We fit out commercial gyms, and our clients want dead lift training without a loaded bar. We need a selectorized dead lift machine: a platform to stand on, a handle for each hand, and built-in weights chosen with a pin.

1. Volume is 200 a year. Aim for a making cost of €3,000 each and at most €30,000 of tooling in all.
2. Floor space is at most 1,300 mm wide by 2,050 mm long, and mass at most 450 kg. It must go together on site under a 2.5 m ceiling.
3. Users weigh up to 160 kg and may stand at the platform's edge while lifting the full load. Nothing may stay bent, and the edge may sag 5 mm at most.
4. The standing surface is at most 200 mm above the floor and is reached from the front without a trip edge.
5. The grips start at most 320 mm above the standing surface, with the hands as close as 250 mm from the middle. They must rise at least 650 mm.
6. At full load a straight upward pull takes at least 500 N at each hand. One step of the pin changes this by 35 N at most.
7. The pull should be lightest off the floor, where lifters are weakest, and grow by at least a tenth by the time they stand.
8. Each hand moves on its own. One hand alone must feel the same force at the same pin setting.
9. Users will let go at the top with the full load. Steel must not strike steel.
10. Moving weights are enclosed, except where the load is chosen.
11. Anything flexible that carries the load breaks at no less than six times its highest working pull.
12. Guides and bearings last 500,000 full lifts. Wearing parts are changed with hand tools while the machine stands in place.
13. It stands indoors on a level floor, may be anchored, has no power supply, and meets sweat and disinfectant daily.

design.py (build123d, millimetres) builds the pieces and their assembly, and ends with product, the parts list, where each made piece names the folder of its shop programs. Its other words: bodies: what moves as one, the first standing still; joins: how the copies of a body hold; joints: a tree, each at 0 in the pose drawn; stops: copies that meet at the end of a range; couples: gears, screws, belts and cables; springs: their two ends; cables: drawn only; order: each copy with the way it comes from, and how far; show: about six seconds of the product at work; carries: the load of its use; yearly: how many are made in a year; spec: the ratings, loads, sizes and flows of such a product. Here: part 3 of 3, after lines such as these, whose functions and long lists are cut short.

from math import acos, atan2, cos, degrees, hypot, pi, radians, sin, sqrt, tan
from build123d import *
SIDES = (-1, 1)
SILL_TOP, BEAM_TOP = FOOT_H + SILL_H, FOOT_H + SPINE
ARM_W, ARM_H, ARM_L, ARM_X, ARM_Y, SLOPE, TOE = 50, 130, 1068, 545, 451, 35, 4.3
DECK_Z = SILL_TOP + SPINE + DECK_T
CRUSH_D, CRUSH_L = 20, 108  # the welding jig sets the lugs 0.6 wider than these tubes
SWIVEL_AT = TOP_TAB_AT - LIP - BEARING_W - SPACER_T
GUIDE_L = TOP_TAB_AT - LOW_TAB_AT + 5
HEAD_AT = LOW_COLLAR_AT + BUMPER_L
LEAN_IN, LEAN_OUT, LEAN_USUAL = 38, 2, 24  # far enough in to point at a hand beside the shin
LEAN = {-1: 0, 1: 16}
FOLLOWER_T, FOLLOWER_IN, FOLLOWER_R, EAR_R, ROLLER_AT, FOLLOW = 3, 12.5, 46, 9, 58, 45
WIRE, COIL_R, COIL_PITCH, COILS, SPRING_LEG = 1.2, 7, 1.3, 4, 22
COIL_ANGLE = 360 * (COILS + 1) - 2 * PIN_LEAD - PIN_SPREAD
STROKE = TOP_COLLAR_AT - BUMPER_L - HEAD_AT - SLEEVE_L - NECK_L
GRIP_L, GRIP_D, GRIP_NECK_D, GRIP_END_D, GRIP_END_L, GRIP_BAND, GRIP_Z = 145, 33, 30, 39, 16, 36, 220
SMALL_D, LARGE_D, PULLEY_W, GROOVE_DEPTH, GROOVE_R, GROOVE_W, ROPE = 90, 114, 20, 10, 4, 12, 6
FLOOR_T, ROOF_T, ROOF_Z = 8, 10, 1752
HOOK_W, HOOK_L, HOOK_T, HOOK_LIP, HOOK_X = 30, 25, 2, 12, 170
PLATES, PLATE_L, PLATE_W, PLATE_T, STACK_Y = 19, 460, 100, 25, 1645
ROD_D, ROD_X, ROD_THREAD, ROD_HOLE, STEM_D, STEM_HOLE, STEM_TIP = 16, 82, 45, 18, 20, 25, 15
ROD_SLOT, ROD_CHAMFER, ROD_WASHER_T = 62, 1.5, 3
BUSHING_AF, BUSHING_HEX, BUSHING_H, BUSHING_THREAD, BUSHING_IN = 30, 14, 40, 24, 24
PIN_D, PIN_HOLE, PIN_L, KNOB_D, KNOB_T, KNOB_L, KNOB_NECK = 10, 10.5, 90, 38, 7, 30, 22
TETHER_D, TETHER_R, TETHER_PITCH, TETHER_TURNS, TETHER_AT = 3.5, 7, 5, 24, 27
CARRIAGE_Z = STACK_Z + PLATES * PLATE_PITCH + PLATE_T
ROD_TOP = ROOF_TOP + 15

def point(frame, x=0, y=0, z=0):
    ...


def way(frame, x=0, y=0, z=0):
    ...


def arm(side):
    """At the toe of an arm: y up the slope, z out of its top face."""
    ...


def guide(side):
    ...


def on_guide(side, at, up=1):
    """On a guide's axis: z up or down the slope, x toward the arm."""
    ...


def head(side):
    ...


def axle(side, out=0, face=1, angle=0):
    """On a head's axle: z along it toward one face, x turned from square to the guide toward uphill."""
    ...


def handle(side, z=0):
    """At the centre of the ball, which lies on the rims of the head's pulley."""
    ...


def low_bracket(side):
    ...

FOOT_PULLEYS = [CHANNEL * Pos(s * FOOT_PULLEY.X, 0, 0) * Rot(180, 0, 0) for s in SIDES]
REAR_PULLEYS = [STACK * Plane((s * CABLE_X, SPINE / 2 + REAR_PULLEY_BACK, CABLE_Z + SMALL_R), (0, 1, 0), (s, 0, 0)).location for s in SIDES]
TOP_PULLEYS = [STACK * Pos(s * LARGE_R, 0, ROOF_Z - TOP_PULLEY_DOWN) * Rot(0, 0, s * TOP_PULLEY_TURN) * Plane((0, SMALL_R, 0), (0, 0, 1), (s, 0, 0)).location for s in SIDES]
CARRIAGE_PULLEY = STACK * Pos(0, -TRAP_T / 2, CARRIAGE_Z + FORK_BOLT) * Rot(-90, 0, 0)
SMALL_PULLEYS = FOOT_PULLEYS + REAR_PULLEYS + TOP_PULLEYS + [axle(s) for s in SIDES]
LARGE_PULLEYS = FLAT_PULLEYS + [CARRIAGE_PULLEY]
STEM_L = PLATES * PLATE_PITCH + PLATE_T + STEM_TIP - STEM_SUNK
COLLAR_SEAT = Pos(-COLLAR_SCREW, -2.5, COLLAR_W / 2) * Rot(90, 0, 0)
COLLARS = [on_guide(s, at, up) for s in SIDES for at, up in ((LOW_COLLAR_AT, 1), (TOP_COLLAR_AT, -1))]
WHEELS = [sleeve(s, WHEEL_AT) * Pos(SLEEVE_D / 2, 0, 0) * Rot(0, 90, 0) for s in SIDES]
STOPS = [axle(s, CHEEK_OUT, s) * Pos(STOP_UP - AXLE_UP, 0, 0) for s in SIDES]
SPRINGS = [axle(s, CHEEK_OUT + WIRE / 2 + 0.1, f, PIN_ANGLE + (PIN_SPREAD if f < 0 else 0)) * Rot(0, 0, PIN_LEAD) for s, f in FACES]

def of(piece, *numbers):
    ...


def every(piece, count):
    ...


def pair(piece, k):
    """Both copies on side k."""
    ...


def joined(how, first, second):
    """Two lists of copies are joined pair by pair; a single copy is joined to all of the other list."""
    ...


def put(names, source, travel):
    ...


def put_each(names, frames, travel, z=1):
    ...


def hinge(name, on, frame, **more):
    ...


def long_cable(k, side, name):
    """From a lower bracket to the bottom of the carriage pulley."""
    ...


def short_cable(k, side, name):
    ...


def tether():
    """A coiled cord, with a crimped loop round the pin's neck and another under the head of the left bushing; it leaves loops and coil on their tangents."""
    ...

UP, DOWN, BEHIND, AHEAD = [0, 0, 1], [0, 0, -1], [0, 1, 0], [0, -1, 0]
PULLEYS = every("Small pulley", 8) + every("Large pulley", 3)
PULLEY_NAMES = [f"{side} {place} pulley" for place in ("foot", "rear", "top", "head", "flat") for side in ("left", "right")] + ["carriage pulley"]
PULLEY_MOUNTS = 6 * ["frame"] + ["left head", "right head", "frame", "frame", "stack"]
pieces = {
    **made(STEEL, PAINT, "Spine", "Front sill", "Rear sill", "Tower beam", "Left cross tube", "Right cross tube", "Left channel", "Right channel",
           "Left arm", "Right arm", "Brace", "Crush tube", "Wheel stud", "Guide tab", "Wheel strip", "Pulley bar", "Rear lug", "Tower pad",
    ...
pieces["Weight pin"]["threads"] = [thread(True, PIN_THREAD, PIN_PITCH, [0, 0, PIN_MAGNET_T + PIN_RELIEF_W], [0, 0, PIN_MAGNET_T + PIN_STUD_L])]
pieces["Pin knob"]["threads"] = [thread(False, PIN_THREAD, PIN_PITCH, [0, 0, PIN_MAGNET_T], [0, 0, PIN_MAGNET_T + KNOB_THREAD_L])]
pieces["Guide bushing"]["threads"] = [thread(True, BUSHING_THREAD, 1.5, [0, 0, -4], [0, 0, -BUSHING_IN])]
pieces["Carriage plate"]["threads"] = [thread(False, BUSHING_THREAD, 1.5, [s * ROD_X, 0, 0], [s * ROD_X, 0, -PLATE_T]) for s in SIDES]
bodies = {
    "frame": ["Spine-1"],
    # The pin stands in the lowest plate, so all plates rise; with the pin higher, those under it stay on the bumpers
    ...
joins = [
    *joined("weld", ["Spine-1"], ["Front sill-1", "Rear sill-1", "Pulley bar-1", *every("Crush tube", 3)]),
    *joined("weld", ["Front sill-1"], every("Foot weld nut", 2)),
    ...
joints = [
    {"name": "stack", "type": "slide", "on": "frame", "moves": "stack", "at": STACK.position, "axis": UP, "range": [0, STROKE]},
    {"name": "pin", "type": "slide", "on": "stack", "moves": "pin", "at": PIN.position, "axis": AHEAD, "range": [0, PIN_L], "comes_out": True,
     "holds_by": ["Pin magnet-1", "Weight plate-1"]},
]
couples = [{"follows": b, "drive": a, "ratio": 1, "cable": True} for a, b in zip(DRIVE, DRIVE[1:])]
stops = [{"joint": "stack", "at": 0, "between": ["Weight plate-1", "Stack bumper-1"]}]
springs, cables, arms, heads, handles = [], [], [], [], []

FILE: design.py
for k, side, name in ((1, -1, "left"), (2, 1, "right")):
    cross, channel, beam = (f"{name.title()} {piece}-1" for piece in ("cross tube", "channel", "arm"))
    along, outward, faces_out, upright = way(guide(side), y=1), [side, 0, 0], [axle(side, 0, f) for f in SIDES], way(handle(side), z=1)
    cheeks = [f"Cheek-{k}", f"Outer cheek-{k}"][::side]
    bodies |= {
        f"{name} lean": [f"Head guide-{k}", f"Guide bearing inner-{k + 4}", f"Guide spacer-{k + 4}",
                         *(c for piece in ("Guide bearing inner", "Guide spacer", "Clamp collar", "Collar screw", "Guide bumper") for c in pair(piece, k))],
        f"{name} head": [f"Pulley bearing inner-{k + 6}", *cheeks,
                         *(f"{piece}-{k}" for piece in ("Sleeve", "Inner circlip", "Outer circlip", "Neck bearing inner",
                                                        "Wheel stud", "Wheel circlip", "Lean stop", "Lean stop screw", "Pulley axle")),
                         *(c for piece in ("Linear bearing", "Cheek pin", "Torsion spring", "Round cover", "Round cover screw") for c in pair(piece, k))],
        f"{name} follower": [f"Roller axle-{k}", *(c for piece in ("Follower plate", "Shoulder washer", "Roller screw", "Follower pin") for c in pair(piece, k))],
        f"{name} roller": [f"Roller-{k}"],
        f"{name} wheel": [f"Lean wheel-{k}"],
        f"{name} upper bracket": [f"Upper bracket-{k}", f"Guide bearing outer-{k + 4}", f"Cable stud-{k}", f"Stud nut-{k}"],
        f"{name} lower bracket": [f"Lower bracket-{k}", f"Neck bearing outer-{k}", f"Cable stud-{k + 2}", f"Stud nut-{k + 2}"],
        f"{name} handle": [f"{piece}-{k}" for piece in ("Cable end", "Cable eye", "Ball stop", "Strap", "Grip tube", "Grip")],
    }
    joins += [
        ["Spine-1", channel, "weld"], ["Rear sill-1", cross, "weld"], [cross, f"Brace-{k}", "weld"], [cross, f"Levelling weld nut-{k}", "weld"],
        *joined("weld", [beam], [channel, f"Brace-{k}", f"Wheel strip-{k}", *pair("Guide tab", k)]),
        *joined("weld", [f"Sleeve-{k}"], [*cheeks, f"Wheel stud-{k}"]),
        *joined("clamp", [f"Head guide-{k}"], pair("Clamp collar", k)),
        *joined("press", [f"Head guide-{k}"], pair("Guide bumper", k)), [f"Sleeve-{k}", f"Neck bearing inner-{k}", "press"],
        *joined("snap", [f"Sleeve-{k}"], [f"Inner circlip-{k}", f"Outer circlip-{k}"]), [f"Wheel stud-{k}", f"Wheel circlip-{k}", "snap"],
        *joined("press", pair("Follower plate", k), pair("Shoulder washer", k) + pair("Follower pin", k)),
        *joined("press", cheeks, pair("Cheek pin", k)),
        [f"Lower bracket-{k}", f"Neck bearing outer-{k}", "press"], [f"Cable end-{k}", f"Ball stop-{k}", "press"],
        [f"Grip tube-{k}", f"Grip-{k}", "press"],
        *joined("linked", [f"Strap-{k}"], [f"Cable eye-{k}", f"Grip tube-{k}"]),  # a loop of webbing through both, sewn to itself
    ]
    joints += [
        hinge(f"{name} lean", "frame", on_guide(side, HEAD_AT, -side), range=[-LEAN_OUT - LEAN[side], LEAN_IN - LEAN[side]],
              holds_by="hand", posed=True, after={f"{name} lower bracket": side * (LEAN[side] - LEAN_USUAL)}),
        {"name": f"{name} head", "type": "slide", "on": f"{name} lean", "moves": f"{name} head", "at": head(side).position, "axis": along, "range": [0, STROKE]},
        # The handle swings any way on its rope, and its limp strap lets the grip droop at rest; the slide is the rope paid out
        {"name": f"{name} handle", "type": "slide", "on": f"{name} head", "moves": f"{name} handle", "at": handle(side).position, "axis": upright,
         "range": [0, STROKE], "slack": True},
        hinge(f"{name} follower", f"{name} head", faces_out[0], range=[0, FOLLOW]),
        hinge(f"{name} roller", f"{name} follower", axle(side, angle=SLOPE) * Pos(ROLLER_AT, 0, 0)),
        hinge(f"{name} wheel", f"{name} head", WHEELS[k - 1]),
        hinge(f"{name} upper bracket", f"{name} lean", on_guide(side, SWIVEL_AT, side), slack=True),
        hinge(f"{name} lower bracket", f"{name} head", low_bracket(side), slack=True),
    ]
    stops += [{"joint": f"{name} head", "at": at, "between": [f"Sleeve-{k}", bumper]} for at, bumper in zip((0, STROKE), pair("Guide bumper", k))]
    stops += [{"joint": f"{name} follower", "at": at, "between": [f"Follower pin-{2 * k}", cheeks[1]]} for at in (0, FOLLOW)]
    stops += [{"joint": f"{name} lean", "at": LEAN_IN - LEAN[side], "between": [f"Lean wheel-{k}", f"Wheel strip-{k}"]},
              {"joint": f"{name} lean", "at": -LEAN_OUT - LEAN[side], "between": [f"Lean stop-{k}", f"Wheel strip-{k}"]},
              {"joint": f"{name} handle", "at": 0, "between": [f"Ball stop-{k}", f"Small pulley-{k + 6}"]}]
    for face, spring, place in zip(SIDES, pair("Torsion spring", k), SPRINGS[2 * k - 2:]):
        tips = [point(place, COIL_R, -SPRING_LEG), point(place * Rot(0, 0, COIL_ANGLE), COIL_R, SPRING_LEG, COIL_PITCH * COIL_ANGLE / 360)][::face]
        springs += [{"copy": spring, "from": [f"{name} follower", tips[0]], "to": [f"{name} head", tips[1]]}]
    cables += [{"d": ROPE, "finish": "black plastic", "through": short_cable(k, side, name)}]

    arms += [{"group": f"{name} cross tube", "steps": [{"put": [cross]}, put([f"Levelling weld nut-{k}"], outward, 80)]},
             put([f"@{name} cross tube"], outward, 30), put([channel], outward, 60), put([beam], outward, 60),
             put([f"Brace-{k}"], way(arm(side), side), 60), put([f"Wheel strip-{k}", *pair("Guide tab", k)], way(arm(side), -side), 30)]
    heads += [
        # Washer and pin are pressed into each follower plate while it lies flat on the press
        *({"group": f"follower plate {n}", "steps": [{"put": [f"Follower plate-{n}"]}, *put_each([f"Shoulder washer-{n}", f"Follower pin-{n}"], 2 * [face], 20)]}
          for n, face in enumerate(faces_out, 2 * k - 1)),
        {"group": f"{name} roller", "steps": [{"put": [f"Roller axle-{k}"]}, put([f"Roller-{k}"], way(axle(side), z=1), 30)]},
        *({"group": f"{name} {end} bracket", "steps": [
            {"put": [f"{end.title()} bracket-{k}"]}, put([f"{bearing} bearing inner-{n}", f"{bearing} bearing outer-{n}"], -along, 15),
            put([f"Cable stud-{stud}"], -along, 25), put([f"Stud nut-{stud}"], along, 15)]}
          for end, bearing, n, stud in (("upper", "Guide", k + 4, k), ("lower", "Neck", k, k + 2))),
        {"group": f"{name} head", "steps": [
            {"put": [f"Sleeve-{k}"]}, put(cheeks, way(head(side), z=1), 30), put([f"Wheel stud-{k}"], way(WHEELS[k - 1], z=1), 10),
            *put_each(pair("Cheek pin", k), faces_out, 20),
            *put_each([f"Lean stop-{k}", f"Lean stop screw-{k}"], 2 * [STOPS[k - 1]], 15),
            put([f"Linear bearing-{2 * k}"], -along, 130), put([f"Linear bearing-{2 * k - 1}"], -along, 70), put([f"Inner circlip-{k}"], -along, 10),
            put([f"@{name} lower bracket"], along, 20), put([f"Outer circlip-{k}"], along, 10),
            # Each follower plate goes in midway between the cheeks, then sideways, so that its pin enters the cheek's slot
            *({"put": [f"@follower plate {n}"], "path": [way(face, z=-FOLLOWER_IN), way(head(side), z=110)]} for n, face in enumerate(faces_out, 2 * k - 1)),
            put([f"@{PULLEY_NAMES[k + 5]}"], way(head(side), z=1), 110), put([f"Pulley axle-{k}"], way(axle(side), z=1), 60),
            put([f"@{name} roller"], way(axle(side, angle=SLOPE), 1), 25),
            *(step for piece in ("Roller screw", "Torsion spring", "Round cover", "Round cover screw") for step in put_each(pair(piece, k), faces_out, 20)),
            *put_each([f"Lean wheel-{k}", f"Wheel circlip-{k}"], 2 * [WHEELS[k - 1]], 25)]},
        *(step for n, sense in ((2 * k - 1, 1), (2 * k, -1)) for step in (
            put([f"Guide bearing inner-{n}", f"Guide bearing outer-{n}"], along * sense, 15), put([f"Guide spacer-{n}"], along * sense, 10))),
        put([f"@{name} upper bracket"], -along, 20), put([f"Guide spacer-{k + 4}"], -along, 10),
        # The collars are tightened, and the bumpers pushed over them, only when the guide is in
        *(step for n in (2 * k - 1, 2 * k) for step in put_each(
            [f"Clamp collar-{n}", f"Collar screw-{n}", f"Guide bumper-{n}"], [COLLARS[n - 1], COLLARS[n - 1] * COLLAR_SEAT, COLLARS[n - 1]], 25)),
        {"put": [f"@{name} head"], "path": [along * 100, way(arm(side), -side * 120)]},
        put([f"Head guide-{k}"], along, GUIDE_L + 20), put([f"Arm cap-{k}"], along, 30), put([f"Arm cap screw-{k}"], way(arm(side), side), 15),
    ]
    handles += [
        {"group": f"{name} handle", "steps": [
            {"put": [f"Grip tube-{k}"]}, put([f"Grip-{k}"], way(handle(side), 1), GRIP_L), {"put": [f"Strap-{k}"], "in_place": "threaded"},
            {"put": [f"Cable eye-{k}"], "in_place": "threaded"}]},
        {"group": f"{name} rope end", "steps": [{"put": [f"Cable end-{k}"]}, put([f"Ball stop-{k}"], upright, 40)]},
        put([f"@{name} rope end"], upright, 40), put([f"@{name} handle"], upright, 20),
    ]

joints += [hinge(name, mount, place) for name, mount, place in zip(PULLEY_NAMES, PULLEY_MOUNTS, SMALL_PULLEYS + LARGE_PULLEYS)]
cables += [{"d": ROPE, "finish": "black plastic", "through": long_cable(1, -1, "left") + [[b, p, -w] for b, p, w in long_cable(2, 1, "right")[-2::-1]]},
           {"d": TETHER_D, "finish": "black rubber", "through": tether()}]
HUNG = [f"@{name}" for name in PULLEY_NAMES]
ROD_LIFT = CARRIAGE_Z + BUSHING_H + 2 - BEAM_TOP

# The ropes come with their terminals swaged on, and are reeved as their pulleys go in; only the terminals are listed
order = [
    {"put": ["Spine-1"]}, put(every("Crush tube", 3), [1, 0, 0], CRUSH_L), put(["Front sill-1", "Rear sill-1", "Pulley bar-1"], DOWN, 20),
    put(every("Foot weld nut", 2), AHEAD, 100), put(["Tower beam-1"], BEHIND, 30),
    *(put(pair("Foot weld nut", k), [s, 0, 0], 80) for k, s in enumerate(SIDES, 2)), put(["Rear lug-1"], BEHIND, 30), put(every("Tower pad", 2), UP, 20), *arms,
    put(every("Foot", 3), DOWN, 20), put(every("Foot screw", 6), DOWN, 20), put(every("Levelling foot", 2), DOWN, 40),
    *({"group": name, "steps": [{"put": [pulley]}, put([f"Pulley bearing inner-{k}", f"Pulley bearing outer-{k}"], way(place, z=1), 30)]}
      for k, (name, pulley, place) in enumerate(zip(PULLEY_NAMES, PULLEYS, SMALL_PULLEYS + LARGE_PULLEYS), 1)),
    *put_each(every("Foot pulley bolt", 2), FOOT_PULLEYS, 50, -1),
    *(step for names in (HUNG[:2], every("Cable trap", 2), every("Locknut", 2)) for step in put_each(names, FOOT_PULLEYS, 50)),
    *({"group": f"trapped flat pulley {k}", "steps": [{"put": [HUNG[k + 7]]}, put([f"Dual trap-{k}"], DOWN, 30)]} for k in (1, 2)),
    *(put([f"@trapped flat pulley {k}"], [s, 1, 0], 160) for k, s in enumerate(SIDES, 1)),
    # With the machine standing, an open spanner eases these bolts from the side; a quarter turn of the traps then frees the long rope
    put(every("Flat pulley bolt, thread lock", 2), DOWN, 45),
    *(step for names in (HUNG[2:4], of("Cable trap", 3, 5), of("Cable trap", 4, 6), ["Rear pulley bolt-1", "Locknut-3"]) for step in put_each(names, REAR_PULLEYS, 85)),
    *heads,
    {"group": "lower cover", "steps": [{"put": ["Lower cover-1"]}, put(every("Cover block", 6), BEHIND, 30)]},
    {"group": "upper cover", "steps": [{"put": ["Upper cover-1"]}, put(of("Cover block", 7, 8, 9, 10), BEHIND, 30)]},
    {"group": "tower", "steps": [
        {"put": ["Top plate-1"]}, put(every("Top lug", 2), DOWN, 20), put(["Tower shell-1"], DOWN, 120), put(["Floor plate-1"], DOWN, 130),
        *(step for names in (HUNG[4:6], of("Cable trap", 7, 9), of("Cable trap", 8, 10), every("Lug bolt, thread lock", 2)) for step in put_each(names, TOP_PULLEYS, 45)),
        put(["Carriage bumper-1"], DOWN, 20), put(["Bumper nut-1"], UP, 15), put(every("Magnet strip", 2), BEHIND, 10),
        put(["@lower cover"], AHEAD, 40), put(["@upper cover"], AHEAD, 40), put(every("Cover screw", 10), BEHIND, 20)]},
    put(["@tower"], UP, 150), put(every("Tower screw", 4), UP, 25), put(every("Stack bumper", 2), UP, 20),
    *({"group": f"plate {k}", "steps": [{"put": [f"Weight plate-{k}"]}, put(pair("Plate bush", k), UP, 25), put(pair("Plate cushion", k), UP, 15)]} for k in range(1, PLATES + 1)),
    *(put([f"@plate {k}"], BEHIND, 250) for k in range(1, PLATES + 1)),
    {"group": "trapped pulley", "steps": [{"put": [HUNG[10]]}, put(["Dual trap-3"], BEHIND, 30)]},
    {"group": "carriage", "steps": [
        {"put": ["Carriage plate-1"]}, put(["Stem-1"], DOWN, 30), put(every("Fork leg", 2), UP, 20), put(["Fork top-1"], UP, 20),
        put(["@trapped pulley"], [1, 0, 0], 100), put(every("Guide bushing", 2), UP, 25),
        *put_each(["Serrated washer-1", "Carriage bolt-1"], 2 * [CARRIAGE_PULLEY], 65), *put_each(["Serrated washer-2", "Locknut-4"], 2 * [CARRIAGE_PULLEY], 20, -1),
        put(["Shield-1"], AHEAD, 30), put(every("Shield screw", 2), UP, 15)]},
    {"put": ["@carriage"], "path": [[0, 0, STEM_L], [0, 250, 0]]},
    {"put": every("Weight guide", 2), "path": [[0, 0, ROD_LIFT], [0, ROD_SLOT, 0], [0, 0, ROOF_Z - ROD_TOP - ROD_LIFT - 5], [0, 200, 0]]},
    *({"group": f"lower nut {k}", "steps": [{"put": [f"Guide nut-{k}"]}, put([f"Guide washer-{k}"], UP, 10)]} for k in (1, 2)),
    *({**put([f"@lower nut {k}"], BEHIND, 200), "aside": {f"Weight guide-{k}": [0, 0, -ROD_THREAD]}} for k in (1, 2)),
    put(of("Guide washer", 3, 4), UP, 20), put(of("Guide nut", 3, 4), UP, 15),
    {"group": "pin", "steps": [{"put": ["Pin knob-1"]}, put(["Pin magnet-1"], BEHIND, 10), put(["Weight pin-1"], BEHIND, 25)]}, {"put": ["@pin"], "path": [[0, -100, 0], [0, 0, 60], [0, -100, 0]]},
    *handles,
    {"group": "platform", "steps": [{"put": ["Platform-1"]}, put(every("Platform lug", 6), DOWN, 20)]}, put(["@platform"], UP, 110),
    put(every("Platform bolt", 3), [-1, 0, 0], 145), put(of("Locknut", 5, 6, 7), [1, 0, 0], 25),
    {"group": "access cover", "steps": [{"put": ["Access cover-1"]}, put(every("Cover hook", 2), AHEAD, 20)]},
    {"put": ["@access cover"], "path": [[0, 0, HOOK_LIP + 3], [0, 120, 0]]},
    {"group": "cap", "steps": [{"put": ["Cap-1"]}, put(every("Cap fastener", 4), DOWN, 30)]}, put(["@cap"], UP, 40),
]

TAUT = {"left handle": 40, "left lean": LEAN[1], "left lower bracket": LEAN[1], "left upper bracket": 90, "right upper bracket": 90 - LEAN[1]}
product = {
    "name": "Selectorized dead lift machine", "yearly": 200,
    "pieces": pieces, "bodies": bodies, "joins": joins, "joints": joints, "stops": stops, "couples": couples, "springs": springs, "cables": cables, "order": order,
    "show": [{"move": move, "seconds": seconds} for move, seconds in (
        ({"pin": PIN_L}, 0.5), ({"pin": 0}, 0.5), (TAUT, 0.6), ({"left handle": 0.9 * STROKE}, 2), (TAUT, 2), (dict.fromkeys(TAUT, 0), 0.6))],
    "carries": [{"on": ["Platform-1"], "newtons": 2700}],
    "spec": {"size": [1140, 1830, 1782], "grams": 399000,
             "work": [{"drive": "left handle", "by": "arm", "out": "stack", "travel": STROKE}],
             "loads": [*({"on": f"Small pulley-{k + 6}", "newtons": 1000, "way": way(guide(s), y=1) + Vector(UP)} for k, s in enumerate(SIDES, 1)),
                       {"on": "Platform-1", "newtons": 2700, "way": DOWN, "at": [280, 1360, DECK_Z]}]},
}
